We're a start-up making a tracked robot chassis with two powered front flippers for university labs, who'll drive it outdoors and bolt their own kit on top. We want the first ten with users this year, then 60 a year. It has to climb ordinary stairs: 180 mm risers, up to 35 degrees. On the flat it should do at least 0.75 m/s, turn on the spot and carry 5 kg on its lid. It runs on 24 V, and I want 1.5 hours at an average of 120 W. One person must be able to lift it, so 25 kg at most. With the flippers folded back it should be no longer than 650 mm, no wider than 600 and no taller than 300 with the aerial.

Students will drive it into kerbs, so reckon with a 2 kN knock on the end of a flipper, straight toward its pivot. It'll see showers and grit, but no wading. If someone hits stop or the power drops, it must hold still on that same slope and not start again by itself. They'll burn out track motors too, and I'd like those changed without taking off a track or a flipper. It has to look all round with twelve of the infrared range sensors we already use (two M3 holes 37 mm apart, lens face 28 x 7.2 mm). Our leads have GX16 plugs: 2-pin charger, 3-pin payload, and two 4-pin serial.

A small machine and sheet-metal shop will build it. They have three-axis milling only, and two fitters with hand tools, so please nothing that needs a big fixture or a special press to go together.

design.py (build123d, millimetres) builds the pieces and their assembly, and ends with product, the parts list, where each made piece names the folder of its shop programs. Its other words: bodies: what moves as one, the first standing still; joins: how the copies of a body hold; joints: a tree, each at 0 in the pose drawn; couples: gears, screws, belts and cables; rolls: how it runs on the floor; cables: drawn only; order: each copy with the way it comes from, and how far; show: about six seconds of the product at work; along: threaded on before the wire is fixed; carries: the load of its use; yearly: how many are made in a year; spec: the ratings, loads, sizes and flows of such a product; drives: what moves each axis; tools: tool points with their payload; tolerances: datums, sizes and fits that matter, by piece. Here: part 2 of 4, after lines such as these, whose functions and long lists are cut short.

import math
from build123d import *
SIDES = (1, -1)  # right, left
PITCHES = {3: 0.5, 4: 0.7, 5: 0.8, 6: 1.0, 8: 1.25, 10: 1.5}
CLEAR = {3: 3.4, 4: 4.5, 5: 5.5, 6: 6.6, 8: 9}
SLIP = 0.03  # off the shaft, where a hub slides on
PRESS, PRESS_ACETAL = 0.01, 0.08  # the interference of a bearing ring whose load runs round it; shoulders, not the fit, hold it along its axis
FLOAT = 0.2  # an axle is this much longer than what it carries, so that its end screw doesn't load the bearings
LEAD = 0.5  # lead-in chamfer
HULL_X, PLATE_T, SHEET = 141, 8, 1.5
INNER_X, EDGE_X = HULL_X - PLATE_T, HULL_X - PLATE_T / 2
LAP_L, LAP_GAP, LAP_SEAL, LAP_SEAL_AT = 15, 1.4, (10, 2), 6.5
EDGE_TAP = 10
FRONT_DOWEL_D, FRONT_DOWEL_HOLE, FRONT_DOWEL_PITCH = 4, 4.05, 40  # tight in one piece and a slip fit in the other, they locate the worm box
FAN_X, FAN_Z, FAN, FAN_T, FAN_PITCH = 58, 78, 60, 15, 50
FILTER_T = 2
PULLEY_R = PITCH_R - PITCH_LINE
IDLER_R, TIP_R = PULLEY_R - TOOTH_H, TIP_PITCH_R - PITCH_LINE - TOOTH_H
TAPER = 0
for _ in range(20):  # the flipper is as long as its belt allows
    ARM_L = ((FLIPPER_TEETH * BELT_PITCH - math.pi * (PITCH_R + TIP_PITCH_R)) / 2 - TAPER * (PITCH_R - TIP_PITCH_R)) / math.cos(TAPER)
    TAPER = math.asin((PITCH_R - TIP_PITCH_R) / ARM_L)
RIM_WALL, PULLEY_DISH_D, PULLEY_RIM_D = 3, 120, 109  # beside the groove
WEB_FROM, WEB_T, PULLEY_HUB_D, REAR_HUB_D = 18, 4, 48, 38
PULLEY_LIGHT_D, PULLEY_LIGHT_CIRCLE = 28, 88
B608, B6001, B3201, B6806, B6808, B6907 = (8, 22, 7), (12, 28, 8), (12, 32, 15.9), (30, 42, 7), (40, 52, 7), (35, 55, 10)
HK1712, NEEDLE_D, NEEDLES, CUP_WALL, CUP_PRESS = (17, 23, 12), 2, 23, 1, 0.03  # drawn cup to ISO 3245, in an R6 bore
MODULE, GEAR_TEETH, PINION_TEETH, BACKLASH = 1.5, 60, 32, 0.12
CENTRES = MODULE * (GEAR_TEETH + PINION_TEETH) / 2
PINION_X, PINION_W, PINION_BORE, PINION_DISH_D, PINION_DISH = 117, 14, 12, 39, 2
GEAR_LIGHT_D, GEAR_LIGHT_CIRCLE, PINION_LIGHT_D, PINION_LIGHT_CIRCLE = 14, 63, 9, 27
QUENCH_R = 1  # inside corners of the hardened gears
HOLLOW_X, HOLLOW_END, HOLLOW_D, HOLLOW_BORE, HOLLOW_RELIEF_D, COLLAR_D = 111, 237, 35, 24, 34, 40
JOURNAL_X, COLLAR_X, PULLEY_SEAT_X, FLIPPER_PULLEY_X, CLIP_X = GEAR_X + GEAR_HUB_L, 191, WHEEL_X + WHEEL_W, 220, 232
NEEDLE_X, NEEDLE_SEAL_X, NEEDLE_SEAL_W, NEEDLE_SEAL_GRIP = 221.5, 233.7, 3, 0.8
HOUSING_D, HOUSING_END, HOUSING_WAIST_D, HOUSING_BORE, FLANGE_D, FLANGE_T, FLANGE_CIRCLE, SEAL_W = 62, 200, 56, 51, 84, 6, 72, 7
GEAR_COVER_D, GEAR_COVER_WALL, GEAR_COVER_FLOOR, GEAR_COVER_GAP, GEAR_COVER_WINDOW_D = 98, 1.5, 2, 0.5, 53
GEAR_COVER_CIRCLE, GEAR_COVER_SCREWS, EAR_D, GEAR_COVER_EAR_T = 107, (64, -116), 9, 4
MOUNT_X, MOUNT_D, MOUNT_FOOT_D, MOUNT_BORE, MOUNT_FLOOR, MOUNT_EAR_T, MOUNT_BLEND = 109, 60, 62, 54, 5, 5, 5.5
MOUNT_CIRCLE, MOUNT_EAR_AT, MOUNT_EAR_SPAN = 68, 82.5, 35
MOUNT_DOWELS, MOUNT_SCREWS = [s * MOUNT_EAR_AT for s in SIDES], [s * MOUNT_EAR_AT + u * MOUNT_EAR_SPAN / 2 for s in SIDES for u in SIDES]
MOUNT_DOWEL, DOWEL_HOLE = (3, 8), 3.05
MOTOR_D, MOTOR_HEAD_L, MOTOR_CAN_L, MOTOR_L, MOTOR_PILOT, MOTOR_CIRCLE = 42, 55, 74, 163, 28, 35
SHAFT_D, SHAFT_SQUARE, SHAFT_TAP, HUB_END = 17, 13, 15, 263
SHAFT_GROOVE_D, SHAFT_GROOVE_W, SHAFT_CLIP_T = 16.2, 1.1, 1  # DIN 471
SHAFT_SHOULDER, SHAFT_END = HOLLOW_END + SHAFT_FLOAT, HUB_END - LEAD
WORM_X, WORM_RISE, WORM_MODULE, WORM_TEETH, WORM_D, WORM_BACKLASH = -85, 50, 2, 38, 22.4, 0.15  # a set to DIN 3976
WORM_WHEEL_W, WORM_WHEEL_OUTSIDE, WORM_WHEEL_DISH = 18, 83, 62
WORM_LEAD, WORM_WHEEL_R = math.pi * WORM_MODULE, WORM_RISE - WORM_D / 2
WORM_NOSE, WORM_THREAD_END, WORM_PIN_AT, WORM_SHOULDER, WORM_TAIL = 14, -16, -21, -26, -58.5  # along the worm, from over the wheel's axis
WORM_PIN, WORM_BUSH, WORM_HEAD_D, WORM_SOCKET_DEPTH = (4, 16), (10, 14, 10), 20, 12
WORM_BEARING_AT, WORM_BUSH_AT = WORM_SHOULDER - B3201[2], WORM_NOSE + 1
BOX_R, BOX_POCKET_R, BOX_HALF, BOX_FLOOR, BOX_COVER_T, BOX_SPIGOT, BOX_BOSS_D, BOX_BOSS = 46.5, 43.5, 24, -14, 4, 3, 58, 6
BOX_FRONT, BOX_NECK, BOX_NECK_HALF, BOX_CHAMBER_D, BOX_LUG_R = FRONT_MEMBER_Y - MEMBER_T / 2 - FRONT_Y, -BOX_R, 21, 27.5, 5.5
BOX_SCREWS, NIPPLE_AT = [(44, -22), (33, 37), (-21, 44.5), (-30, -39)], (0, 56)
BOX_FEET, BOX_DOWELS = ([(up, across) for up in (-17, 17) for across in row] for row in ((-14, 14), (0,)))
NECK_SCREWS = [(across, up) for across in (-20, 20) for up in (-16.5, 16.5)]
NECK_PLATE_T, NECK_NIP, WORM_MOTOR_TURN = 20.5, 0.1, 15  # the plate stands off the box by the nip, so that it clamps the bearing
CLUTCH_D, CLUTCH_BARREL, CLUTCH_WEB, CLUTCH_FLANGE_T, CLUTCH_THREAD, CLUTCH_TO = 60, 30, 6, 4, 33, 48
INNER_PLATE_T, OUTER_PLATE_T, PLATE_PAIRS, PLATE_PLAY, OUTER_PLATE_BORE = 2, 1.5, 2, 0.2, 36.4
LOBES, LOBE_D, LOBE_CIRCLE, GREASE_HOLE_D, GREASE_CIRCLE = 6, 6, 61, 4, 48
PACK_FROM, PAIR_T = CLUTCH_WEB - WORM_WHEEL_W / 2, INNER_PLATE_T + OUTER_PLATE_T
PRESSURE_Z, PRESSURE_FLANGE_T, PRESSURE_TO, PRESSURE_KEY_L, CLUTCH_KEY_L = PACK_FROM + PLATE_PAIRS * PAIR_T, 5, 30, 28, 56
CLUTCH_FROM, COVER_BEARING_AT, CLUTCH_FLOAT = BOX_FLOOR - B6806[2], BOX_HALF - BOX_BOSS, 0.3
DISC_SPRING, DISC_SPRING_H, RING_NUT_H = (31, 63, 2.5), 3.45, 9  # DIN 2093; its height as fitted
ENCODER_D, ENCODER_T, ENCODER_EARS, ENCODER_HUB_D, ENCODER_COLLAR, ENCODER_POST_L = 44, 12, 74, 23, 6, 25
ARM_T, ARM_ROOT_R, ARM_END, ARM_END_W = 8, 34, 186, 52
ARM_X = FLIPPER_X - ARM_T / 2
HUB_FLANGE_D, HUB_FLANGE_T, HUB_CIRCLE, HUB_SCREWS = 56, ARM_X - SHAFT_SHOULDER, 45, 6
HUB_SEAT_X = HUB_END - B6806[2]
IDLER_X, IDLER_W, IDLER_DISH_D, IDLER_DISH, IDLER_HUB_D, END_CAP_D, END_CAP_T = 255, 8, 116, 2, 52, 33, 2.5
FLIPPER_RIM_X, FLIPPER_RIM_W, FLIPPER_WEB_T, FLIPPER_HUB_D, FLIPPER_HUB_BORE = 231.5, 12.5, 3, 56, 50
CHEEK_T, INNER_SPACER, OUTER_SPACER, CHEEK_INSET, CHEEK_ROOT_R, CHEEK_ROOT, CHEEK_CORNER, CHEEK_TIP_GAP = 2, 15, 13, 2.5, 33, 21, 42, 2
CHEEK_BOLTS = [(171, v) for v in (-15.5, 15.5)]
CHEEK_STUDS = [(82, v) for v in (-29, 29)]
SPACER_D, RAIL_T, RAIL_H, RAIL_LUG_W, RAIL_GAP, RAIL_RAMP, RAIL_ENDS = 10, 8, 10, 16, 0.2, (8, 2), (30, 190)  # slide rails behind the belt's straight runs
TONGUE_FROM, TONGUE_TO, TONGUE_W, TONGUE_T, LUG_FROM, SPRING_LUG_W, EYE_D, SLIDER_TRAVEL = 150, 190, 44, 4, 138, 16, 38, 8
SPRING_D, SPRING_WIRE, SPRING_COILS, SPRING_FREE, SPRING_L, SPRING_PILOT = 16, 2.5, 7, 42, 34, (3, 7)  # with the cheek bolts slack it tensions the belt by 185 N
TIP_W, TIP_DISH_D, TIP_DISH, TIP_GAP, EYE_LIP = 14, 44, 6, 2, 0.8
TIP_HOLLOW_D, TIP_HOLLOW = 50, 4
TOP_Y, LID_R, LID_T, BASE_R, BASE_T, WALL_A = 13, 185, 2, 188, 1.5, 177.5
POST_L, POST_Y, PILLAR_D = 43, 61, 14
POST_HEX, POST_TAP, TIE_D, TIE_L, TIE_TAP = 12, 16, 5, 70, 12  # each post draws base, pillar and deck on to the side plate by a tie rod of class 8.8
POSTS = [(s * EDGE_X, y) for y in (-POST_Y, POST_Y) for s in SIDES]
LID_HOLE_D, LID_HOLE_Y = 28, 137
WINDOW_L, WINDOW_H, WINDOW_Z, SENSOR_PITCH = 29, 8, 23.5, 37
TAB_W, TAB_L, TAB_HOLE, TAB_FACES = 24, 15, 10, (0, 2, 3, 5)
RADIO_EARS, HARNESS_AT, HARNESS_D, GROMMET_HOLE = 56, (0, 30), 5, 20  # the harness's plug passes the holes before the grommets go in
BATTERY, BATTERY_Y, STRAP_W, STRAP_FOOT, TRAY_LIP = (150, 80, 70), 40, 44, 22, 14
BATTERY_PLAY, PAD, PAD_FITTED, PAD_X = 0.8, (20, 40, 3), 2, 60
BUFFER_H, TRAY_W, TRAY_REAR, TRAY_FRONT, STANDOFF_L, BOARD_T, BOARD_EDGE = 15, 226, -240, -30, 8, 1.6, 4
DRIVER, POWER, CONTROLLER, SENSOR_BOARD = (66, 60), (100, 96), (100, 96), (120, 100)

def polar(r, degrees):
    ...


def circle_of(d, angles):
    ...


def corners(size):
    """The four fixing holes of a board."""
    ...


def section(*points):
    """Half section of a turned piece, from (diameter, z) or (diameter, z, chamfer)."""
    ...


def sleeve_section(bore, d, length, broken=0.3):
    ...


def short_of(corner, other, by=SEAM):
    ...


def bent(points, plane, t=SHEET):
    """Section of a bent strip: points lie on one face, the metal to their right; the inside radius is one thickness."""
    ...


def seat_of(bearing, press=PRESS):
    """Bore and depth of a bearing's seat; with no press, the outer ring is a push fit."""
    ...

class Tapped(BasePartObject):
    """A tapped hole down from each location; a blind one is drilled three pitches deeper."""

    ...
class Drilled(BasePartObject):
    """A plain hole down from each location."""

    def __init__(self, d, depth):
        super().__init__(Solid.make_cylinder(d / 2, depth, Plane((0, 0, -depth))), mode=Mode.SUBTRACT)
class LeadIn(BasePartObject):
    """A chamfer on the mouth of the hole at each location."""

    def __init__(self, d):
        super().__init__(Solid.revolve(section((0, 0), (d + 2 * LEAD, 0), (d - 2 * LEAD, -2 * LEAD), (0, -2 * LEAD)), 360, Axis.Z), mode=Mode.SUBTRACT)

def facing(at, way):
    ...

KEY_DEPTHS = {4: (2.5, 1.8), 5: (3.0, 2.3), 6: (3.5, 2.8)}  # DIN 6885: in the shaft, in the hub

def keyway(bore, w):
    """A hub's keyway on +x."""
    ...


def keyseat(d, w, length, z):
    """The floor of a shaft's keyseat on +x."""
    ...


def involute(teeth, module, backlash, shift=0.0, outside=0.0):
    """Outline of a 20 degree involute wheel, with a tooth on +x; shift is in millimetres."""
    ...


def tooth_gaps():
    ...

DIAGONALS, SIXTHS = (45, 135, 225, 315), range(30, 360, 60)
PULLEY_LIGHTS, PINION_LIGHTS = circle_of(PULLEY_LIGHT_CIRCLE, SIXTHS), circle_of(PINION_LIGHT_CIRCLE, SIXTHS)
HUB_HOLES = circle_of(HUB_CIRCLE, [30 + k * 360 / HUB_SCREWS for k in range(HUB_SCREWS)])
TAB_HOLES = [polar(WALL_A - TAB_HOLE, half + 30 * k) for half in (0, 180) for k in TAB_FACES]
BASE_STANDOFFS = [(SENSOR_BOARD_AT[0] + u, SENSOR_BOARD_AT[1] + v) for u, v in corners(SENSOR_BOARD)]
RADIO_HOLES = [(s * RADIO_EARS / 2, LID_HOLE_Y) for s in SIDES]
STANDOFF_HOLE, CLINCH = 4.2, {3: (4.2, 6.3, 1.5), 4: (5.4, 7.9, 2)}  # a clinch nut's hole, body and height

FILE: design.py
def make_pinion():
    floor = PINION_W - PINION_DISH
    with BuildPart() as p:
        extrude(involute(PINION_TEETH, MODULE, BACKLASH), PINION_W)
        revolve(section((0, 0), (PINION_BORE + 2 * LEAD, 0), (PINION_BORE, LEAD), (PINION_BORE, floor), (PINION_DISH_D, floor), (PINION_DISH_D, PINION_W), (0, PINION_W)), Axis.Z, mode=Mode.SUBTRACT)
        fillet(p.edges().filter_by_position(Axis.Z, floor - 0.1, floor + 0.1).sort_by(SortBy.RADIUS)[-1], QUENCH_R)
        extrude(keyway(PINION_BORE, 4), PINION_W, mode=Mode.SUBTRACT)
        with Locations(*PINION_LIGHTS):
            Hole(PINION_LIGHT_D / 2)
    return p.part


MOUNT_L, GEAR_COVER_L = INNER_X - MOUNT_X, INNER_X - HOLLOW_X


def mount_outline(ears):
    """The front axle lies toward +x; there the mount follows the gear cover, and so passes the worm box."""
    with BuildSketch() as s:
        Circle((MOUNT_FOOT_D if ears else MOUNT_D) / 2)
        if ears:
            for a in MOUNT_DOWELS:
                SlotArc(Edge.make_three_point_arc(*circle_of(MOUNT_CIRCLE, (a - MOUNT_EAR_SPAN / 2, a, a + MOUNT_EAR_SPAN / 2))), EAR_D)
            fillet([v for v in s.vertices() if abs(math.hypot(v.X, v.Y) - MOUNT_FOOT_D / 2) < 0.01 and abs(v.Y) > 1], MOUNT_BLEND)
        with Locations((CENTRES, 0)):
            Circle(GEAR_COVER_D / 2 + GEAR_COVER_GAP, mode=Mode.SUBTRACT)
    return s.sketch


def make_motor_mount():
    with BuildPart() as p:
        extrude(mount_outline(ears=False), MOUNT_L - MOUNT_EAR_T)
        extrude(Pos(0, 0, MOUNT_L) * mount_outline(ears=True), -MOUNT_EAR_T)
        with Locations((0, 0, MOUNT_L)):
            Drilled(MOUNT_BORE, MOUNT_L - MOUNT_FLOOR)
            Hole(MOTOR_PILOT / 2)
        with Locations(facing((0, 0, 0), (0, 0, -1))):
            LeadIn(MOTOR_PILOT)
        with Locations(*circle_of(MOTOR_CIRCLE, DIAGONALS), *circle_of(MOUNT_CIRCLE, MOUNT_SCREWS)):
            Hole(CLEAR[4] / 2)
        with Locations(*circle_of(MOUNT_CIRCLE, MOUNT_DOWELS)):
            Hole(MOUNT_DOWEL[0] / 2)
    return p.part


def make_gear_cover():
    """The motor lies toward +x; the rim, at the top, stands on the side plate."""
    hole, inside = HOLLOW_D + 2 * GEAR_COVER_GAP, GEAR_COVER_D - 2 * GEAR_COVER_WALL
    with BuildPart() as p:
        with BuildSketch(Plane.XY.offset(GEAR_COVER_L)):
            for a in GEAR_COVER_SCREWS:
                with Locations(Rot(0, 0, a)):
                    SlotCenterPoint((GEAR_COVER_D / 2, 0), (GEAR_COVER_CIRCLE / 2, 0), EAR_D)
            Circle(inside / 2, mode=Mode.SUBTRACT)
        extrude(amount=-GEAR_COVER_EAR_T)
        revolve(section((hole, 0, LEAD), (GEAR_COVER_D, 0, LEAD), (GEAR_COVER_D, GEAR_COVER_L), (inside, GEAR_COVER_L, LEAD), (inside, GEAR_COVER_FLOOR), (hole, GEAR_COVER_FLOOR)), Axis.Z)
        with Locations((CENTRES, 0, GEAR_COVER_L)):
            Drilled(GEAR_COVER_WINDOW_D, GEAR_COVER_L - GEAR_COVER_FLOOR)
        with Locations(*circle_of(GEAR_COVER_CIRCLE, GEAR_COVER_SCREWS)):
            Hole(CLEAR[4] / 2)
    return p.part


def make_flipper_pulley():
    rim, seat = FLIPPER_RIM_X - FLIPPER_PULLEY_X, CLIP_X - FLIPPER_PULLEY_X
    with BuildPart() as p:
        revolve(section((HOLLOW_D, 0, LEAD), (PULLEY_HUB_D, 0, LEAD), (PULLEY_HUB_D, seat - FLIPPER_WEB_T), (FLIPPER_HUB_D, seat - FLIPPER_WEB_T),
                        (FLIPPER_HUB_D, rim), (2 * PULLEY_R, rim), (2 * PULLEY_R, rim + FLIPPER_RIM_W), (PULLEY_DISH_D, rim + FLIPPER_RIM_W),
                        (PULLEY_DISH_D, rim + FLIPPER_WEB_T), (FLIPPER_HUB_BORE, rim + FLIPPER_WEB_T), (FLIPPER_HUB_BORE, seat), (HOLLOW_D, seat, LEAD)), Axis.Z)
        extrude([*tooth_gaps(), keyway(HOLLOW_D, 6)], rim + FLIPPER_RIM_W, dir=(0, 0, 1), mode=Mode.SUBTRACT)
        with Locations(*PULLEY_LIGHTS):
            Hole(PULLEY_LIGHT_D / 2)
    return p.part


# ---------------------------------------------------------------- flipper drive

CLUTCH_KEY_X, SQUARE_PRESS, SHAFT_CHAMFER = WORM_X + (CLUTCH_FROM + CLUTCH_TO) / 2, 0.02, 2.3
SHAFT_GROOVES = (WORM_X + CLUTCH_FROM - SHAFT_GROOVE_W, WORM_X + CLUTCH_TO)


def make_flipper_shaft():
    """It runs in the clutch hub and in a needle bearing at each end, on its hard, ground skin; the end screws draw the hubs on to its squares."""
    grooves = [point for x in SHAFT_GROOVES for point in ((SHAFT_D, x), (SHAFT_GROOVE_D, x), (SHAFT_GROOVE_D, x + SHAFT_GROOVE_W), (SHAFT_D, x + SHAFT_GROOVE_W))]
    with BuildPart() as p:
        revolve(section((0, -SHAFT_END), (SHAFT_D, -SHAFT_END, SHAFT_CHAMFER), *grooves, (SHAFT_D, SHAFT_END, SHAFT_CHAMFER), (0, SHAFT_END)), Axis.Z)
        extrude(keyseat(SHAFT_D, 5, CLUTCH_KEY_L, CLUTCH_KEY_X), 5, dir=(1, 0, 0), mode=Mode.SUBTRACT)
        with BuildSketch(*[Plane((0, 0, s * SHAFT_SHOULDER), z_dir=(0, 0, s)) for s in SIDES]):
            Circle(SHAFT_D)
            Rectangle(SHAFT_SQUARE + SQUARE_PRESS, SHAFT_SQUARE + SQUARE_PRESS, mode=Mode.SUBTRACT)
        extrude(amount=SHAFT_END - SHAFT_SHOULDER, mode=Mode.SUBTRACT)
        with Locations(*[facing((0, 0, s * SHAFT_END), (0, 0, s)) for s in SIDES]):
            Tapped(6, SHAFT_TAP)
    return p.part


WORM_SHOULDER_D, WORM_SOCKET_D, WORM_SLOT_W = 17, PINION_BORE + 0.1, 4
WORM_SHAFT_END = WORM_BUSH_AT + WORM_BUSH[2] - 1


def worm_slot():
    """The floor of the slot in which the motor's key slides."""
    return keyseat(PINION_BORE, WORM_SLOT_W, 2 * WORM_SOCKET_DEPTH + 2, WORM_TAIL)


def make_worm_shaft():
    """z = 0 lies over the wheel's axis."""
    journal, seat, nose, floor = B3201[0] + PRESS, B3201[0] - SLIP, WORM_BUSH[0] - SLIP, WORM_TAIL + WORM_SOCKET_DEPTH
    with BuildPart() as p:
        revolve(section((0, floor), (WORM_SOCKET_D, floor), (WORM_SOCKET_D, WORM_TAIL, LEAD), (WORM_HEAD_D, WORM_TAIL, LEAD), (WORM_HEAD_D, WORM_BEARING_AT - 1),
                        (WORM_SHOULDER_D, WORM_BEARING_AT - 1), (WORM_SHOULDER_D, WORM_BEARING_AT), (journal, WORM_BEARING_AT), (journal, WORM_SHOULDER - 1), (seat, WORM_SHOULDER),
                        (seat, WORM_NOSE, LEAD), (nose, WORM_NOSE), (nose, WORM_SHAFT_END, LEAD), (0, WORM_SHAFT_END)), Axis.Z)
        extrude(worm_slot(), WORM_HEAD_D, dir=(1, 0, 0), mode=Mode.SUBTRACT)
        with Locations(facing((0, seat / 2, WORM_PIN_AT), (0, 1, 0))):
            Drilled(WORM_PIN[0], seat)
    return p.part


CLUTCH_SHOULDER_D, PRESSURE_SHOULDER_D, PRESSURE_KEY_AT, PRESSURE_KEYS = 33, 43, PACK_FROM + PRESSURE_KEY_L / 2, (90, 270)
CLUTCH_BACK, LOBE_SPOTS = -WORM_WHEEL_W / 2 - CLUTCH_FLANGE_T, circle_of(LOBE_CIRCLE, [k * 360 / LOBES for k in range(LOBES)])


def pressure_keyseat(turn):
    """Its round ends lie beyond the square-ended key, which reaches right up to the wheel's web."""
    return Rot(0, 0, turn) * keyseat(CLUTCH_BARREL, 6, PRESSURE_KEY_L + 6, PRESSURE_KEY_AT)


def make_clutch_hub():
    journal, barrel, face = B6806[0] + PRESS, CLUTCH_BARREL - SLIP, -WORM_WHEEL_W / 2
    with BuildPart() as p:
        revolve(section((SHAFT_D + SLIP, CLUTCH_FROM, LEAD), (journal, CLUTCH_FROM, LEAD), (journal, BOX_FLOOR), (CLUTCH_SHOULDER_D, BOX_FLOOR), (CLUTCH_SHOULDER_D, CLUTCH_BACK),
                        (CLUTCH_D, CLUTCH_BACK, LEAD), (CLUTCH_D, face), (barrel, face), (barrel, CLUTCH_TO, 1), (SHAFT_D + SLIP, CLUTCH_TO, LEAD)), Axis.Z)
        extrude(keyway(SHAFT_D, 5), CLUTCH_TO, both=True, mode=Mode.SUBTRACT)
        for turn in PRESSURE_KEYS:
            extrude(pressure_keyseat(turn), 6, dir=(*polar(1, turn), 0), mode=Mode.SUBTRACT)
    return p.part


def make_inner_clutch_plate():
    """Keyed to the hub."""
    with BuildPart() as p:
        with BuildSketch():
            Circle(CLUTCH_D / 2)
            Circle((CLUTCH_BARREL + PLATE_PLAY) / 2, mode=Mode.SUBTRACT)
            RectangleRounded(CLUTCH_BARREL + 2 * (KEY_DEPTHS[6][1] + PLATE_PLAY), 6 + PLATE_PLAY, 0.4, mode=Mode.SUBTRACT)
        extrude(amount=INNER_PLATE_T)
    return p.part


def make_outer_clutch_plate():
    """Its lobes lie in the wheel's grooves; its holes keep grease on the faces."""
    with BuildPart() as p:
        with BuildSketch():
            Circle(WORM_WHEEL_DISH / 2 - PLATE_PLAY)
            with Locations(*LOBE_SPOTS):
                Circle(LOBE_D / 2 - PLATE_PLAY)
            Circle(OUTER_PLATE_BORE / 2, mode=Mode.SUBTRACT)
            with PolarLocations(GREASE_CIRCLE / 2, LOBES, 180 / LOBES):
                Circle(GREASE_HOLE_D / 2, mode=Mode.SUBTRACT)
        extrude(amount=OUTER_PLATE_T)
    return p.part


def make_pressure_sleeve():
    """It reaches out through the cover's bearing, so that the springs and their nut lie outside the box."""
    journal, back, shoulder = B6808[0] + PRESS, PRESSURE_Z + PRESSURE_FLANGE_T, COVER_BEARING_AT - CLUTCH_FLOAT
    with BuildPart() as p:
        revolve(section((CLUTCH_BARREL, PRESSURE_Z, LEAD), (CLUTCH_D, PRESSURE_Z), (CLUTCH_D, back, LEAD), (PRESSURE_SHOULDER_D, back), (PRESSURE_SHOULDER_D, shoulder),
                        (journal, shoulder), (journal, PRESSURE_TO, LEAD), (CLUTCH_BARREL, PRESSURE_TO, 0.3)), Axis.Z)
        extrude([Rot(0, 0, turn) * keyway(CLUTCH_BARREL, 6) for turn in (0, 180)], PRESSURE_TO, mode=Mode.SUBTRACT)
    return p.part


def box_outline(neck=True):
    """The worm box, or its cover, seen along the shaft: x forward, y up."""
    top = WORM_RISE + BOX_NECK_HALF
    with BuildSketch() as s:
        Circle(BOX_R)
        if neck:
            Polygon((BOX_NECK, 0), (20, -28), (BOX_FRONT, -28), (BOX_FRONT, 26), (WORM_NOSE + 14, top - 12), (WORM_NOSE - 1, top), (BOX_NECK, top), align=None)
        with Locations(*BOX_SCREWS[3 * neck:]):
            Circle(BOX_LUG_R)
        fillet([v for v in s.vertices() if abs(math.hypot(v.X, v.Y) - BOX_R) < 0.01 and abs(v.Y) > 1], 6.5)
    return s.sketch


ENCODER_HOLES = circle_of(ENCODER_EARS, (0, 180))
BOX_TAP, NECK_TAP, BOX_FOOT_TAP, BOX_DOWEL_DEPTH, BOX_LIP_D, COVER_LIP_D, NIPPLE_TAP = 7.5, 10.5, 8.5, 5, 38, 48, 14
BUSH_SEAT, BOX_RECESS = WORM_BUSH[1] - 2 * PRESS, (48, 84, 7)  # round the bearing's boss: inside, outside, depth


def box_recess():
    with BuildSketch(Plane.XY.offset(-BOX_HALF)) as s:
        Circle(BOX_RECESS[1] / 2)
        Circle(BOX_RECESS[0] / 2, mode=Mode.SUBTRACT)
    return s.sketch


def make_worm_box():
    seat, w = seat_of(B6806, 0)
    with BuildPart() as p:
        extrude(box_outline(), BOX_HALF, both=True)
        with Locations((0, 0, BOX_HALF)):
            Drilled(2 * BOX_POCKET_R, BOX_HALF - BOX_FLOOR)
            LeadIn(2 * BOX_POCKET_R)
        with Locations((0, 0, BOX_FLOOR)):
            Drilled(seat, w)
            LeadIn(seat)
            Drilled(BOX_LIP_D, BOX_HALF + BOX_FLOOR)
        extrude(box_recess(), BOX_RECESS[2], mode=Mode.SUBTRACT)
        with Locations(facing((BOX_NECK, WORM_RISE, 0), (-1, 0, 0))):
            Drilled(B3201[1], WORM_SHOULDER - BOX_NECK)
            LeadIn(B3201[1])
            Drilled(BOX_CHAMBER_D, WORM_BUSH_AT - BOX_NECK)
            Drilled(BUSH_SEAT, WORM_BUSH_AT + WORM_BUSH[2] - BOX_NECK)
        with Locations(*[(x, y, BOX_HALF) for x, y in BOX_SCREWS]):
            Tapped(4, BOX_TAP)
        with Locations((*NIPPLE_AT, BOX_HALF)):
            Tapped(6, NIPPLE_TAP, blind=False)
        with Locations(*[facing((BOX_FRONT, up, across), (1, 0, 0)) for up, across in BOX_FEET]):
            Tapped(5, BOX_FOOT_TAP)
        with Locations(*[facing((BOX_FRONT, up, across), (1, 0, 0)) for up, across in BOX_DOWELS]):
            Drilled(FRONT_DOWEL_D, BOX_DOWEL_DEPTH)
            Drilled(FRONT_DOWEL_D - 0.2, BOX_DOWEL_DEPTH + 1.5)
        with Locations(*[facing((BOX_NECK, WORM_RISE + up, across), (-1, 0, 0)) for across, up in NECK_SCREWS]):
            Tapped(4, NECK_TAP)
    return p.part


def make_worm_box_cover():
    """z = 0 lies on the box."""
    (seat, w), spigot = seat_of(B6808, 0), 2 * BOX_POCKET_R - SLIP
    with BuildPart() as p:
        extrude(box_outline(neck=False), BOX_COVER_T)
        revolve(section((0, 0), (spigot, 0), (spigot, -BOX_SPIGOT, LEAD), (BOX_BOSS_D, -BOX_SPIGOT), (BOX_BOSS_D, -BOX_BOSS), (0, -BOX_BOSS)), Axis.Z)
        with Locations(facing((0, 0, -BOX_BOSS), (0, 0, -1))):
            Drilled(seat, w)
            LeadIn(seat)
            Hole(COVER_LIP_D / 2)
        with Locations(*BOX_SCREWS):
            Hole(CLEAR[4] / 2)
        with Locations(*[(x, y, BOX_COVER_T) for x, y in ENCODER_HOLES]):
            Tapped(3, BOX_COVER_T + BOX_SPIGOT, blind=False)
    return p.part


NECK_PLATE, NECK_SPIGOT, NECK_FLOOR, COUNTERBORE_4 = (2 * BOX_HALF, 2 * BOX_NECK_HALF), WORM_BEARING_AT - BOX_NECK + NECK_NIP, 6, 8
WORM_MOTOR_HOLES = circle_of(MOTOR_CIRCLE, [a + WORM_MOTOR_TURN for a in DIAGONALS])


def make_worm_motor_plate():
    """z = 0 faces the box's neck."""
    with BuildPart() as p:
        with BuildSketch():
            RectangleRounded(*NECK_PLATE, 3)
        extrude(amount=-NECK_PLATE_T)
        revolve(section((0, 0), (B3201[1] - SLIP, 0), (B3201[1] - SLIP, NECK_SPIGOT, LEAD), (0, NECK_SPIGOT)), Axis.Z)
        with Locations(facing((0, 0, -NECK_PLATE_T), (0, 0, -1))):
            Hole(MOTOR_PILOT / 2)
            LeadIn(MOTOR_PILOT)
        with Locations(*NECK_SCREWS, *WORM_MOTOR_HOLES):
            Hole(CLEAR[4] / 2)
        with Locations(*[(x, y, NECK_SPIGOT) for x, y in WORM_MOTOR_HOLES]):
            Drilled(COUNTERBORE_4, NECK_SPIGOT + NECK_PLATE_T - NECK_FLOOR)
    return p.part


# ---------------------------------------------------------------- flipper arms

HUB_PILOT = 33


def make_flipper_hub():
    """z = 0 bears on the shaft's shoulder."""
    z = lambda x: x - SHAFT_SHOULDER
    end = z(HUB_END) - FLOAT
    with BuildPart() as p:
        revolve(section((SHAFT_SQUARE, 0, LEAD), (HUB_FLANGE_D, 0, LEAD), (HUB_FLANGE_D, z(ARM_X), LEAD),
                        (HUB_PILOT - SLIP, z(ARM_X)), (HUB_PILOT - SLIP, z(HUB_SEAT_X), 0.3), (B6806[0], z(HUB_SEAT_X)), (B6806[0], end, LEAD), (SHAFT_SQUARE, end)), Axis.Z)
        with BuildSketch():
            Rectangle(SHAFT_SQUARE, SHAFT_SQUARE)
        extrude(amount=end, mode=Mode.SUBTRACT)
        with Locations(*[(x, y, z(ARM_X)) for x, y in HUB_HOLES]):
            Tapped(5, HUB_FLANGE_T, blind=False)
    return p.part


ARM_WAIST, ARM_WAIST_W, ARM_LIGHTS = 82, 74, [(48, 32), (84, 24)]
GROOVE_FROM, WINDOW_TO, COUNTERSINK_5 = TONGUE_FROM - SLIDER_TRAVEL / 2 - 2, TONGUE_FROM + SLIDER_TRAVEL / 2 + 3, 11.2
SPRING_FROM = LUG_FROM - SPRING_L


def arm_outline():
    with BuildSketch() as s:
        Circle(ARM_ROOT_R)
        half = [(0, ARM_ROOT_R), (ARM_WAIST, ARM_WAIST_W / 2), (ARM_END, ARM_END_W / 2)]
        Polygon(*[(u, -v) for u, v in half], *half[::-1], align=None)
        fillet(s.vertices().group_by(Axis.X)[-1], 2)
        with Locations(((SPRING_FROM + WINDOW_TO) / 2, 0)):
            RectangleRounded(WINDOW_TO - SPRING_FROM, SPRING_LUG_W + 4, 2, mode=Mode.SUBTRACT)
        with Locations((SPRING_FROM, 0)):
            RectangleRounded(2 * SPRING_PILOT[0], SPRING_PILOT[1], 1)
        for u, d in ARM_LIGHTS:
            with Locations((u, 0)):
                Circle(d / 2, mode=Mode.SUBTRACT)
    return s.sketch


def arm_groove():
    with BuildSketch() as s, Locations((GROOVE_FROM, 0)):
        RectangleRounded(ARM_END + 12 - GROOVE_FROM, TONGUE_W + 0.2, 4.5, align=(Align.MIN, Align.CENTER))
    return s.sketch


def make_flipper_arm():
    with BuildPart() as p:
        extrude(arm_outline(), ARM_T)
        extrude(Pos(0, 0, ARM_T) * arm_groove(), -TONGUE_T, mode=Mode.SUBTRACT)
        Hole(HUB_PILOT / 2)
        with Locations(*CHEEK_BOLTS, *CHEEK_STUDS):
            Hole(CLEAR[5] / 2)
        with Locations(*[(x, y, ARM_T) for x, y in HUB_HOLES]):
            CounterSinkHole(CLEAR[5] / 2, COUNTERSINK_5 / 2, counter_sink_angle=90)
    return p.part


def slider_outline():
    with BuildSketch() as s:
        half = [(LUG_FROM, SPRING_LUG_W / 2), (TONGUE_FROM, SPRING_LUG_W / 2), (TONGUE_FROM, TONGUE_W / 2), (TONGUE_TO + 3, TONGUE_W / 2), (ARM_L, EYE_D / 2)]
        Polygon(*[(u, -v) for u, v in half], *half[::-1], align=None)
        fillet([v for v in s.vertices() if LUG_FROM < v.X < TONGUE_TO], 3.2)
        with Locations((LUG_FROM, 0)):
            RectangleRounded(2 * SPRING_PILOT[0], SPRING_PILOT[1], 1)
        with Locations((ARM_L, 0)):
            Circle(EYE_D / 2)
        with Locations(*CHEEK_BOLTS):
            SlotCenterToCenter(SLIDER_TRAVEL, CLEAR[5], mode=Mode.SUBTRACT)
    return s.sketch


EYE_BORE, EYE_SEAT = 25, B6001[1] + SLIP  # the bearing is bonded in with retaining compound


def make_tip_slider():
    with BuildPart() as p:
        extrude(slider_outline(), ARM_T)
        with Locations((TONGUE_FROM - 4, 0)):  # the half lap that lies in the arm's groove
            Box(TONGUE_TO - TONGUE_FROM + 4, TONGUE_W + 2, ARM_T - TONGUE_T, align=(Align.MIN, Align.CENTER, Align.MIN), mode=Mode.SUBTRACT)
        with Locations((ARM_L, 0, ARM_T)):
            Drilled(EYE_SEAT, ARM_T - EYE_LIP)
            Hole(EYE_BORE / 2)
    return p.part


def make_slider_spring():
    return make_ring(SPRING_D - 2 * SPRING_WIRE, SPRING_D, SPRING_L)


RAIL_HOLES, RAIL_HOLE_D = [CHEEK_STUDS[1], CHEEK_BOLTS[1]], SPACER_D - 0.1  # it is pressed on to its two spacers


def rail_outline():
    """The upper rail; the lower one is the same, turned over."""
    run = Rot(0, 0, -math.degrees(TAPER)) * Pos(0, IDLER_R - RAIL_GAP)
    (root, tip), (ramp, drop) = RAIL_ENDS, RAIL_RAMP
    with BuildSketch() as s:
        with Locations(run):
            Polygon((root, -drop), (root + 1.5 * RAIL_H, -RAIL_H), (tip - RAIL_H, -RAIL_H), (tip, -drop), (tip - ramp, 0), (root + ramp, 0), align=None)
        for at in RAIL_HOLES:
            with Locations(Pos(at) * Rot(0, 0, 90 - math.degrees(TAPER))):
                Circle(RAIL_LUG_W / 2)
                Rectangle(1.5 * RAIL_H, RAIL_LUG_W, align=(Align.MIN, Align.CENTER))
        fillet([v for v in s.vertices() if abs((run.inverse() * Pos(v)).position.Y + RAIL_H) < 0.01], 2)
    return s.sketch


def make_slide_rail():
    with BuildPart() as p:
        extrude(rail_outline(), RAIL_T)
        with Locations(*RAIL_HOLES):
            Hole(RAIL_HOLE_D / 2)
    return p.part


def cheek(stud_hole):
    edge = lambda u: (IDLER_R - CHEEK_INSET - u * math.sin(TAPER)) / math.cos(TAPER)
    half = [(CHEEK_ROOT, CHEEK_ROOT_R - 2), (CHEEK_CORNER, edge(CHEEK_CORNER)), (ARM_L - 18, edge(ARM_L - 18))]
    with BuildPart() as p:
        with BuildSketch() as s:
            Polygon(*[(u, -v) for u, v in half], *half[::-1], align=None)
            fillet(s.vertices(), 3)
            Circle(CHEEK_ROOT_R, mode=Mode.SUBTRACT)
            with Locations((ARM_L, 0)):
                Circle(TIP_R + CHEEK_TIP_GAP, mode=Mode.SUBTRACT)
            for d, holes in ((CLEAR[5], CHEEK_BOLTS), (stud_hole, CHEEK_STUDS)):
                with Locations(*holes):
                    Circle(d / 2, mode=Mode.SUBTRACT)
        extrude(amount=CHEEK_T)
    return p.part


def make_outer_cheek():
    return cheek(5)


def make_inner_cheek():
    return cheek(CLEAR[5])


TIP_FACE = TIP_GAP + TIP_W - TIP_DISH
TIP_AXLE_L, TIP_BOSS_D = B6001[2] + 2 * TIP_FACE - 0.4, 16.5

def make_tip_wheel():
    """One half; z = 0 bears on the bearing's inner ring."""
    with BuildPart() as p:
        revolve(section((B6001[0] + SLIP, 0, 0.3), (TIP_BOSS_D, 0), (TIP_BOSS_D, TIP_GAP + TIP_HOLLOW), (TIP_HOLLOW_D, TIP_GAP + TIP_HOLLOW), (TIP_HOLLOW_D, TIP_GAP),
                        (2 * TIP_R, TIP_GAP, LEAD), (2 * TIP_R, TIP_GAP + TIP_W, 1), (TIP_DISH_D, TIP_GAP + TIP_W, 1), (TIP_DISH_D, TIP_FACE), (B6001[0] + SLIP, TIP_FACE)), Axis.Z)
    return p.part


def make_tip_axle():
    half = TIP_AXLE_L / 2
    with BuildPart() as p:
        revolve(section((5 - PITCHES[5], -half), (B6001[0], -half, 0.4), (B6001[0], half, 0.4), (5 - PITCHES[5], half)), Axis.Z)
        with Locations(*[facing((0, 0, s * half), (0, 0, s)) for s in SIDES]):
            Tapped(5, 10, blind=False)
    return p.part


def make_root_idler():
    """The guide lugs push it outward, and its lip against the bearing."""
    seat, lip = seat_of(B6806)[0], HUB_SEAT_X - IDLER_X
    with BuildPart() as p:
        revolve(section((seat - 3, 0), (2 * IDLER_R, 0, LEAD), (2 * IDLER_R, IDLER_W, LEAD), (IDLER_DISH_D, IDLER_W), (IDLER_DISH_D, IDLER_DISH), (IDLER_HUB_D, IDLER_DISH),
                        (IDLER_HUB_D, IDLER_W), (seat, IDLER_W, LEAD), (seat, lip), (seat - 3, lip)), Axis.Z)
    return p.part


def make_end_cap():
    with BuildPart() as p:
        revolve(section((CLEAR[6], 0), (END_CAP_D, 0), (END_CAP_D, END_CAP_T, LEAD), (CLEAR[6], END_CAP_T)), Axis.Z)
    return p.part


# ---------------------------------------------------------------- sensor housing

def make_housing_pillar():
    with BuildPart() as p:
        revolve(section((CLEAR[TIE_D], 0), (PILLAR_D, 0), (PILLAR_D, POST_L), (CLEAR[TIE_D], POST_L)), Axis.Z)
    return p.part


def make_housing_post():
    with BuildPart() as p:
        with BuildSketch():
            RegularPolygon(POST_HEX / 2, 6, major_radius=False)
        extrude(amount=POST_L)
        with Locations(facing((0, 0, 0), (0, 0, -1))):
            Tapped(TIE_D, POST_TAP)
        with Locations((0, 0, POST_L)):
            Tapped(4, EDGE_TAP)
    return p.part


BASE_NUTS = TAB_HOLES + RADIO_HOLES


def make_housing_base():
    with BuildPart() as p:
        with BuildSketch():
            RegularPolygon(BASE_R, 12, rotation=15)
            for d, holes in ((CLEAR[TIE_D], POSTS), (CLINCH[3][0], BASE_NUTS), (STANDOFF_HOLE, BASE_STANDOFFS), (GROMMET_HOLE, [HARNESS_AT])):
                with Locations(*holes):
                    Circle(d / 2, mode=Mode.SUBTRACT)
        extrude(amount=BASE_T)
    return p.part


def make_housing_wall():
    """Six of the twelve faces."""
    line = [polar(WALL_A / math.cos(math.radians(15)), 165 - 30 * k) for k in range(7)]
    line = [short_of(line[0], line[1], LEAD), *line[1:-1], short_of(line[-1], line[-2], LEAD)]
    face = lambda k: Plane((*polar(WALL_A, 30 * k), 0), (*polar(1, 30 * k + 90), 0), (*polar(1, 30 * k), 0))
    relief = 3 * SHEET
    with BuildPart() as p:
        extrude(bent(line, Plane.XY), POST_L - 0.2, dir=(0, 0, 1))
        with BuildSketch(*[face(k) for k in range(6)]), Locations((0, WINDOW_Z)):
            RectangleRounded(WINDOW_L, WINDOW_H, 1)
            with GridLocations(SENSOR_PITCH, 0, 2, 1):
                Circle(CLEAR[3] / 2)
        extrude(amount=-SHEET, mode=Mode.SUBTRACT)
        with BuildSketch(*[face(k) for k in TAB_FACES]):
            Rectangle(TAB_W + 2 * SHEET, 2 * relief)
        extrude(amount=-SHEET, mode=Mode.SUBTRACT)
        for k in TAB_FACES:
            extrude(bent([(WALL_A, relief), (WALL_A, 0), (WALL_A - TAB_L, 0)], Plane.XZ.rotated((0, 0, 30 * k))), TAB_W / 2, both=True)
        with Locations(*[(x, y, SHEET) for x, y in TAB_HOLES[:len(TAB_FACES)]]):
            Drilled(CLEAR[3] + 0.4, SHEET)
    return p.part


def make_housing_lid():
    with BuildPart() as p:
        with BuildSketch():
            RegularPolygon(LID_R, 12, rotation=15)
            with GridLocations(0, 2 * LID_HOLE_Y, 1, 2):
                Circle(LID_HOLE_D / 2, mode=Mode.SUBTRACT)
            with Locations(*POSTS):
                Circle(CLEAR[4] / 2, mode=Mode.SUBTRACT)
        extrude(amount=LID_T)
    return p.part


# ---------------------------------------------------------------- boards

def board(size):
    with BuildPart() as p:
        with BuildSketch():
            Rectangle(*size)
            with Locations(*corners(size)):
                Circle(1.6, mode=Mode.SUBTRACT)
        extrude(amount=BOARD_T)
    return p.part


def make_motor_driver_board():
    return board(DRIVER)


def make_power_board():
    return board(POWER)


def make_controller_board():
    return board(CONTROLLER)


def make_sensor_board():
    return board(SENSOR_BOARD)


# ---------------------------------------------------------------- bought parts

HEADS = {"ISO4762": {3: (5.5, 3), 4: (7, 4), 5: (8.5, 5), 6: (10, 6)}, "ISO7380": {3: (5.7, 1.65), 4: (7.6, 2.2), 5: (9.5, 2.75), 6: (10.5, 3.3)},
         "ISO7045": {3: (5.6, 2.4), 4: (8, 3.1)}, "TAPPING": {2.2: (4.2, 1.8)}, "ISO10642": {5: (COUNTERSINK_5, 3.1)}}
NUTS = {"ISO4032": {4: (7, 3.2), 5: (8, 4.7), 8: (13, 6.8), 10: (16, 8.4)}, "ISO4035": {5: (8, 2.7)}}


def make_screw(standard, d, length):
    across, high = HEADS[standard][d] if standard in HEADS else (d, 0)
    shank = [(0, -length), (d, -length, 0.12 * d)]
    head = {"ISO4762": [(d, 0), (across, 0), (across, high, 0.3), (0, high)], "ISO10642": [(d, -high), (across, 0), (0, 0)],
            "ISO7380": [(d, 0), (across, 0), (across, 0.2 * high), (0.8 * across, 0.65 * high), (0.5 * across, high), (0, high)],
            "ISO7045": [(d, 0), (across, 0), (across, 0.45 * high), (0.85 * across, 0.8 * high), (0.6 * across, high), (0, high)]}
    head["TAPPING"], top = head["ISO7045"], 0 if standard == "ISO10642" else high
    with BuildPart() as p:
        revolve(section(*shank, *head.get(standard, [(d, 0), (0, 0)])), Axis.Z)
        with BuildSketch(Plane.XY.offset(top)):
            if standard in ("ISO7045", "TAPPING"):
                Rectangle(0.55 * across, 0.12 * across)
                Rectangle(0.12 * across, 0.55 * across)
            else:
                RegularPolygon({"ISO4762": 0.4, "ISO4026": 0.25}.get(standard, 0.31) * d, 6, major_radius=False)
        extrude(amount=-0.55 * (high or d), mode=Mode.SUBTRACT)
    return p.part


def make_nut(across, high, d):
    with BuildPart() as p:
        with BuildSketch():
            RegularPolygon(across / 2, 6, major_radius=False)
            Circle(d / 2, mode=Mode.SUBTRACT)
        extrude(amount=high)
    return p.part


LOCK_NUTS = {8: (9.2, 12.2, 10.4), 10: (11.4, 15, 12.8)}  # ISO 7040: height, and the collar's foot and top


def make_lock_nut(d):
    (across, low), (high, foot, top) = NUTS["ISO4032"][d], LOCK_NUTS[d]
    with BuildPart() as p:
        add(make_nut(across, low, d))
        revolve(section((d, low), (foot, low), (top, high), (d, high)), Axis.Z)
    return p.part


def make_ring(bore, d, length):
    """A washer, spacer, standoff or sleeve."""
    with BuildPart() as p:
        revolve(section((bore, 0), (d, 0), (d, length), (bore, length)), Axis.Z)
    return p.part


def make_pin(d, length):
    with BuildPart() as p:
        revolve(section((0, 0), (d, 0, 0.1 * d), (d, length, 0.1 * d), (0, length)), Axis.Z)
    return p.part


def make_tie_rod():
    with BuildPart() as p:
        revolve(section((0, -TIE_L), (TIE_D, -TIE_L, 0.6), (TIE_D, 0), (0, 0)), Axis.Z)
    return p.part


def make_inner_ring(bore, d, w):
    with BuildPart() as p:
        revolve(sleeve_section(bore, bore + 0.32 * (d - bore), w, 0.2), Axis.Z)
    return p.part


def make_outer_ring(bore, d, w):
    """With its balls and seals."""
    lip, race = bore + 0.32 * (d - bore) + 0.1, d - 0.32 * (d - bore)
    with BuildPart() as p:
        revolve(section((lip, 0.3), (race, 0.3), (race, 0), (d, 0, 0.3), (d, w, 0.3), (race, w), (race, w - 0.3), (lip, w - 0.3)), Axis.Z)
    return p.part


def make_needle_cup():
    bore, d, w = HK1712
    with BuildPart() as p:
        Cylinder(d / 2, w)
        fillet(p.edges().filter_by(GeomType.CIRCLE), 0.8 * CUP_WALL)
        Cylinder(d / 2 - CUP_WALL, w - 2 * CUP_WALL, mode=Mode.SUBTRACT)
        Cylinder(bore / 2 + 0.2 * NEEDLE_D, w, mode=Mode.SUBTRACT)
    return p.part


def make_needles():
    """With their cage."""
    middle, room = (HK1712[0] + NEEDLE_D) / 2, HK1712[2] - 2 * CUP_WALL
    with BuildPart() as p:
        Cylinder(middle + 0.25 * NEEDLE_D, room - 0.2)
        Cylinder(middle - 0.2 * NEEDLE_D, room, mode=Mode.SUBTRACT)
        with PolarLocations(middle, NEEDLES):
            Cylinder(NEEDLE_D / 2 - 0.01, room - 0.4 * NEEDLE_D - 0.6)
    return p.part


def make_needle_seal():
    """Its lip stands as moulded, and the shaft spreads it."""
    (bore, d, _), w, lip = HK1712, NEEDLE_SEAL_W, HK1712[0] - NEEDLE_SEAL_GRIP
    with BuildPart() as p:
        revolve(section((bore + 1, 0), (d, 0, 0.3), (d, w), (d - 2, w), (d - 2, 1), (bore + 2, 1), (bore + 1, w), (lip, w - 0.6), (lip, w - 1)), Axis.Z)
    return p.part


def make_circlip(groove, t, width, lug, gap):
    with BuildPart() as p:
        with BuildSketch():
            with Locations((0, 0.2 * width)):
                Circle(groove / 2 + 0.8 * width)
            with Locations((0, -groove / 2 - lug / 2 + 0.5)):
                RectangleRounded(3 * gap, lug + 1, 1)
            Circle(groove / 2, mode=Mode.SUBTRACT)
            Rectangle(gap, groove, align=(Align.CENTER, Align.MAX), mode=Mode.SUBTRACT)
            with Locations(*[(s * gap, -groove / 2 - lug / 2) for s in SIDES]):
                Circle(gap / 4, mode=Mode.SUBTRACT)
        extrude(amount=t)
    return p.part


def make_key(d, w, length):
    """As it lies in its shaft."""
    with BuildPart() as p:
        extrude(keyseat(d, w, length, 0), w, dir=(1, 0, 0))
    return p.part


def make_pressure_key():
    """Square-ended, as it lies in the clutch hub."""
    with BuildPart() as p, Locations((CLUTCH_BARREL / 2 - KEY_DEPTHS[6][0], 0)):
        Box(6, 6, PRESSURE_KEY_L, align=(Align.MIN, Align.CENTER, Align.CENTER))
    return p.part


def make_lap_seal():
    """At its free thickness."""
    with BuildPart() as p:
        Box(2 * HULL_X, *LAP_SEAL, align=(Align.CENTER, Align.CENTER, Align.MIN))
    return p.part


def make_shaft_seal():
    d = B6907[1]
    with BuildPart() as p:
        revolve(section((d, 0), (d, SEAL_W, LEAD), (COLLAR_D + 1, SEAL_W), (COLLAR_D, 3), (COLLAR_D + 1, 1), (COLLAR_D + 5, 1), (COLLAR_D + 5, 5), (d - 4, 5), (d - 4, 0)), Axis.Z)
    return p.part


def make_clinch_nut(d):
    shank, body, high = CLINCH[d]
    with BuildPart() as p:
        revolve(section((d, -0.9), (shank, -0.9), (shank, 0), (body, 0), (body, high), (d, high)), Axis.Z)
    return p.part


def make_grommet(t):
    """Slit on one side, it closes round the harness."""
    with BuildPart() as p:
        revolve(section((HARNESS_D, -2), (25, -2, 1.2), (25, 0), (GROMMET_HOLE, 0), (GROMMET_HOLE, t), (25, t), (25, t + 2, 1.2), (HARNESS_D, t + 2)), Axis.Z)
    return p.part


def make_buffer():
    with BuildPart() as p:
        revolve(section((0, 5.5), (4, 5.5), (4, 0), (15, 0), (15, BUFFER_H), (4, BUFFER_H), (4, BUFFER_H - 5.5), (0, BUFFER_H - 5.5)), Axis.Z)
    return p.part


WORM_TIP, WORM_ROOT = WORM_D + 2 * WORM_MODULE, WORM_D - 2.4 * WORM_MODULE


def make_worm():
    """One start, right-handed; z = 0 lies over the wheel's axis, with a gap on +x."""
    flank, hub = math.tan(math.radians(20)), WORM_ROOT - 0.4
    low, high = (WORM_LEAD / 4 + (d - WORM_D) / 2 * flank for d in (WORM_ROOT, WORM_TIP + 1))
    gap = section((WORM_ROOT, -low), (WORM_TIP + 1, -high), (WORM_TIP + 1, high), (WORM_ROOT, low))
    turn = Solid.sweep(gap, Wire([Edge.make_helix(WORM_LEAD, WORM_LEAD, WORM_D / 2)]), is_frenet=True)
    with BuildPart() as p:
        revolve(section((B3201[0], WORM_SHOULDER, LEAD), (hub, WORM_SHOULDER), (hub, WORM_THREAD_END), (WORM_TIP, WORM_THREAD_END), (WORM_TIP, WORM_NOSE, 1), (B3201[0], WORM_NOSE)), Axis.Z)
        for k in range(-3, 3):
            add(Pos(0, 0, k * WORM_LEAD) * turn, mode=Mode.SUBTRACT)
        with Locations(facing((0, hub / 2, WORM_PIN_AT), (0, 1, 0))):
            Drilled(WORM_PIN[0], hub)
    return p.part


def make_worm_wheel():
    twist, half = math.degrees(WORM_WHEEL_W * WORM_MODULE / WORM_D / WORM_WHEEL_R), WORM_WHEEL_W / 2
    teeth = involute(WORM_TEETH, WORM_MODULE, 2 * WORM_BACKLASH, WORM_WHEEL_R - WORM_MODULE * WORM_TEETH / 2, WORM_WHEEL_OUTSIDE)
    with BuildPart() as p:
        add(Solid.extrude_linear_with_rotation(Pos(0, 0, -half) * Rot(0, 0, -twist / 2) * teeth, (0, 0, 0), (0, 0, WORM_WHEEL_W), twist))
        Torus(WORM_RISE, WORM_D / 2 - WORM_MODULE, rotation=(0, 0, 180 / WORM_TEETH), mode=Mode.SUBTRACT)
        revolve(section((0, -half), (CLUTCH_BARREL + 2 * LEAD, -half), (CLUTCH_BARREL, LEAD - half), (CLUTCH_BARREL, PACK_FROM), (WORM_WHEEL_DISH, PACK_FROM),
                        (WORM_WHEEL_DISH, half), (0, half)), Axis.Z, mode=Mode.SUBTRACT)
        with Locations(*[(x, y, half) for x, y in LOBE_SPOTS]):
            Drilled(LOBE_D, half - PACK_FROM)
    return p.part


def make_disc_spring():
    (bore, d, t), high = DISC_SPRING, DISC_SPRING_H
    with BuildPart() as p:
        revolve(section((bore, high - t), (d, 0), (d, t), (bore, high)), Axis.Z)
    return p.part


def make_ring_nut():
    with BuildPart() as p:
        revolve(section((CLUTCH_BARREL, 0), (38, 0), (45, 2), (45, RING_NUT_H), (CLUTCH_BARREL, RING_NUT_H)), Axis.Z)
        with PolarLocations(22.5, 4):
            Box(4, 5, 3 * RING_NUT_H, mode=Mode.SUBTRACT)
    return p.part


def make_spring_pin():
    d, length = WORM_PIN
    with BuildPart() as p:
        revolve(section((0.6 * d, -length / 2), (d, -length / 2, 0.4), (d, length / 2, 0.4), (0.6 * d, length / 2)), Axis.Z)
        Box(0.12 * d, d, length, align=(Align.CENTER, Align.MIN, Align.CENTER), mode=Mode.SUBTRACT)
    return p.part


GREASE_NIPPLE_D = 6  # thread, major diameter
GREASE_NIPPLE_DEEP = 5.5  # length of the thread
GREASE_NIPPLE_AF = 7  # hexagon, across flats
GREASE_NIPPLE_BODY = 3  # height of the hexagon
GREASE_NIPPLE_ANGLE = 0  # the head's lean from the thread's axis
GREASE_NIPPLE_Z = 3  # height at which the head's axis leaves the thread's
GREASE_NIPPLE_OUT = 0  # along the head's axis to its foot
GREASE_NIPPLE_HEAD = 6.5  # diameter of the head's bead, which the coupler grips


def make_grease_nipple_nipple():
    lean = math.radians(GREASE_NIPPLE_ANGLE)
    along = (math.sin(lean), 0, math.cos(lean))
    with BuildPart() as nipple:
        Cylinder(GREASE_NIPPLE_D / 2, GREASE_NIPPLE_DEEP, align=(Align.CENTER, Align.CENTER, Align.MAX))
        chamfer(nipple.edges().group_by(Axis.Z)[0], 0.6)
        with BuildSketch():
            RegularPolygon(GREASE_NIPPLE_AF / 2, 6, major_radius=False, rotation=30)  # a flat faces +x
        extrude(amount=GREASE_NIPPLE_BODY)
        with BuildSketch(Plane(origin=(0, 0, GREASE_NIPPLE_Z), x_dir=(along[2], 0, -along[0]), z_dir=(0, -1, 0))):  # half the head
            f = GREASE_NIPPLE_OUT
            Polygon((0, 0), (3, 0), (3, f), (2.45, f + 1.4), (2.45, f + 2.8), (GREASE_NIPPLE_HEAD / 2, f + 3.8), (GREASE_NIPPLE_HEAD / 2, f + 4.9), (1.6, f + 7.5), (0, f + 7.5), align=None)
        revolve(axis=Axis((0, 0, GREASE_NIPPLE_Z), along))
        with Locations(Plane(origin=(0, 0, GREASE_NIPPLE_Z), x_dir=(along[2], 0, -along[0]), z_dir=along).offset(GREASE_NIPPLE_OUT + 7.5)):
            Cylinder(1, 1, mode=Mode.SUBTRACT)
            with Locations((0, 0, -0.9)):
                Sphere(0.9)  # the ball that closes it
        with Locations((0, 0, -GREASE_NIPPLE_DEEP)):
            Cylinder(1.25, GREASE_NIPPLE_DEEP + GREASE_NIPPLE_Z, align=(Align.CENTER, Align.CENTER, Align.MIN), mode=Mode.SUBTRACT)
    return nipple.part


POST_STUD_3 = 6


def make_encoder_post():
    with BuildPart() as p:
        with BuildSketch():
            RegularPolygon(2.75, 6, major_radius=False)
        extrude(amount=ENCODER_POST_L)
        revolve(section((0, -POST_STUD_3), (3, -POST_STUD_3, 0.3), (3, 0), (0, 0)), Axis.Z)
        with Locations((0, 0, ENCODER_POST_L)):
            Tapped(3, 8, blind=False)
    return p.part


MOTOR_HOLES = circle_of(MOTOR_CIRCLE, DIAGONALS)
MOTOR_SHAFT_END = PINION_X + PINION_W - PINION_DISH - 0.3 - MOUNT_X
WORM_PLATE_AT = BOX_NECK - NECK_NIP
WORM_MOTOR_FACE = WORM_PLATE_AT - NECK_PLATE_T


def make_gear_motor():
    """Its face is z = 0: planetary head, motor, brake and encoder lie below."""
    d, head, can = MOTOR_D, MOTOR_HEAD_L, MOTOR_HEAD_L + MOTOR_CAN_L
    with BuildPart() as p:
        revolve(section((0, -MOTOR_L), (d - 4, -MOTOR_L, 1.5), (d - 4, -can), (d - 2, -can), (d - 2, -head), (d, -head, LEAD), (d, 0, LEAD),
                        (MOTOR_PILOT - SLIP, 0), (MOTOR_PILOT - SLIP, 2, 0.3), (15.1, 2), (15.1, -12), (0, -12)), Axis.Z)
        with Locations(*MOTOR_HOLES):
            Tapped(4, 8, blind=False)
    return p.part


def make_motor_shaft():
    seat, d = PINION_X - MOUNT_X, PINION_BORE - 0.02
    with BuildPart() as p:
        revolve(section((0, -11.95), (15, -11.95), (15, seat), (d, seat), (d, MOTOR_SHAFT_END, LEAD), (0, MOTOR_SHAFT_END)), Axis.Z)
        extrude(keyseat(PINION_BORE, 4, 10, seat + 5.8), 4, dir=(1, 0, 0))
        with Locations((0, 0, MOTOR_SHAFT_END)):
            Tapped(4, 10, blind=False)
    return p.part


def make_angle_encoder():
    with BuildPart() as p:
        with BuildSketch():
            SlotCenterToCenter(ENCODER_EARS, 8)
        extrude(amount=-2)
        Cylinder(ENCODER_D / 2, ENCODER_T, align=(Align.CENTER, Align.CENTER, Align.MAX))
        Hole(ENCODER_HUB_D / 2 + 0.05)
        with Locations(*ENCODER_HOLES):
            Hole(CLEAR[3] / 2)
    return p.part


def make_angle_encoder_rotor():
    """With the collar that a set screw fixes to the shaft."""
    with BuildPart() as p:
        add(make_ring(SHAFT_D + SLIP, ENCODER_HUB_D, ENCODER_COLLAR + ENCODER_T - LEAD))
        with Locations(facing((ENCODER_HUB_D / 2, 0, ENCODER_COLLAR / 2), (1, 0, 0))):
            Tapped(3, 4, blind=False)
    return p.part


def make_battery():
    with BuildPart() as p:
        Box(*BATTERY, align=(Align.CENTER, Align.CENTER, Align.MIN))
        fillet(p.edges(), 4)
    return p.part


def make_battery_pad():
    """At its free thickness; strap and tray squeeze it by a third."""
    with BuildPart() as p:
        Box(*PAD, align=(Align.CENTER, Align.CENTER, Align.MIN))
    return p.part


P_CLIP_D, P_CLIP_W, P_CLIP_T, P_CLIP_BEND, P_CLIP_HOLE, P_CLIP_SCREW, P_CLIP_END = 5, 10, 1.2, 1, 4.4, 10.5, 15.5
P_CLIP_LEGS, P_CLIP_AXIS = 2 * P_CLIP_T + 0.2, P_CLIP_D / 2 + P_CLIP_T


def make_cable_clip():
    """The cable runs along y, the screw stands on +x."""
    r, bend, upper = (P_CLIP_D + P_CLIP_T) / 2, P_CLIP_BEND + P_CLIP_T / 2, P_CLIP_LEGS - P_CLIP_T / 2
    fall = math.degrees(math.asin((P_CLIP_AXIS - upper - bend) / (r + bend)))
    knee = polar(r + bend, fall)[0]
    with BuildPart() as p:
        with BuildLine(Plane.XZ) as path:
            Line((P_CLIP_END, P_CLIP_T / 2), (0, P_CLIP_T / 2))
            CenterArc((0, P_CLIP_AXIS), r, -90, -270 - fall)
            CenterArc((knee, upper + bend), bend, 180 - fall, 90 + fall)
            Line((knee, upper), (P_CLIP_END, upper))
        with BuildSketch(Plane((P_CLIP_END, 0, P_CLIP_T / 2), (0, 1, 0), (-1, 0, 0))):
            Rectangle(P_CLIP_W, P_CLIP_T)
        sweep(path=path.line)
        with Locations((P_CLIP_SCREW, 0)):
            Hole(P_CLIP_HOLE / 2)
        fillet(p.edges().filter_by(Axis.Z).group_by(Axis.X)[-1], 0.4 * P_CLIP_W)
    return p.part


def make_fan_frame():
    """The air leaves past the struts, at z = 0."""
    with BuildPart() as p:
        with BuildSketch():
            RectangleRounded(FAN, FAN, 4)
            Circle(FAN / 2 - 1.5, mode=Mode.SUBTRACT)
            with GridLocations(FAN_PITCH, FAN_PITCH, 2, 2):
                Circle(2.15, mode=Mode.SUBTRACT)
        extrude(amount=FAN_T)
        with BuildSketch():
            Circle(15)
            with PolarLocations(FAN / 2 - 8.5, 3, 90):
                Rectangle(15, 3)
        extrude(amount=2)
        Cylinder(4, 10, align=(Align.CENTER, Align.CENTER, Align.MIN))
    return p.part


def make_fan_rotor():
    with BuildPart() as p:
        revolve(section((8.1, 2.05), (30, 2.05), (30, FAN_T - 1, 1), (0, FAN_T - 1), (0, 10.05), (8.1, 10.05)), Axis.Z)
        with Locations((0, 0, 8)), PolarLocations(FAN / 2 - 10, 7):
            Box(13, 14, 1, rotation=(35, 0, 0))
    return p.part


def make_fan_filter():
    with BuildPart() as p:
        with BuildSketch():
            RectangleRounded(FAN, FAN, 4)
            Circle(FAN / 2 - 2, mode=Mode.SUBTRACT)
            with GridLocations(FAN_PITCH, FAN_PITCH, 2, 2):
                Circle(CLEAR[4] / 2, mode=Mode.SUBTRACT)
        extrude(amount=FILTER_T)
    return p.part


CIRCULAR_GX_PC = 7.6  # pins' circle
SERIAL_PINS, CHARGER_PINS, PAYLOAD_PINS = (4, 1.5), (2, 2), (3, 2)  # count and diameter: no plug fits another kind of socket
SLEEVE_D, SLEEVE_TOP = 3, 9  # the payload socket is live, so its contacts are sleeves sunk in the insert
CIRCULAR_GX_THREAD = 16  # thread, pitch 1 mm
CIRCULAR_GX_FRONT = 11.5  # from the panel's back to the front end
CIRCULAR_GX_FLANGE = 19  # flange diameter
CIRCULAR_GX_FT = 2.5  # flange thickness
CIRCULAR_GX_REAR = 16  # diameter behind the flange
CIRCULAR_GX_BACK = 7.5  # from the panel's back to the insert's end
CIRCULAR_GX_CUP = 4.5  # length of the solder cups
CIRCULAR_GX_L = 23.5  # length overall
CIRCULAR_GX_INSIDE = 13.2  # bore for the plug
CIRCULAR_GX_NUT = 18  # nut across flats
CIRCULAR_GX_NUTT = 2  # nut thickness


def make_circular_gx_shell():
    with BuildPart() as shell:
        with BuildSketch(Plane.XY.offset(-CIRCULAR_GX_BACK)):
            Circle(CIRCULAR_GX_REAR / 2)
        extrude(amount=CIRCULAR_GX_BACK)
        with BuildSketch(Plane.XY.offset(-CIRCULAR_GX_FT)):
            Circle(CIRCULAR_GX_FLANGE / 2)
        extrude(amount=CIRCULAR_GX_FT)
        with BuildSketch():
            Circle(CIRCULAR_GX_THREAD / 2)
        extrude(amount=CIRCULAR_GX_FRONT)
        chamfer(shell.faces().sort_by(Axis.Z)[-1].edges(), 0.4)
        Cylinder(CIRCULAR_GX_INSIDE / 2, 3 * CIRCULAR_GX_L, mode=Mode.SUBTRACT)
        with Locations((0, CIRCULAR_GX_INSIDE / 2, 0)):  # the slot for the plug's key
            Box(2.2, 1.2, CIRCULAR_GX_FRONT + 1, align=(Align.CENTER, Align.CENTER, Align.MIN), mode=Mode.SUBTRACT)
    return shell.part


def contacts(count):
    return circle_of(CIRCULAR_GX_PC, [90 + (180 + 360 * k) / count for k in range(count)])
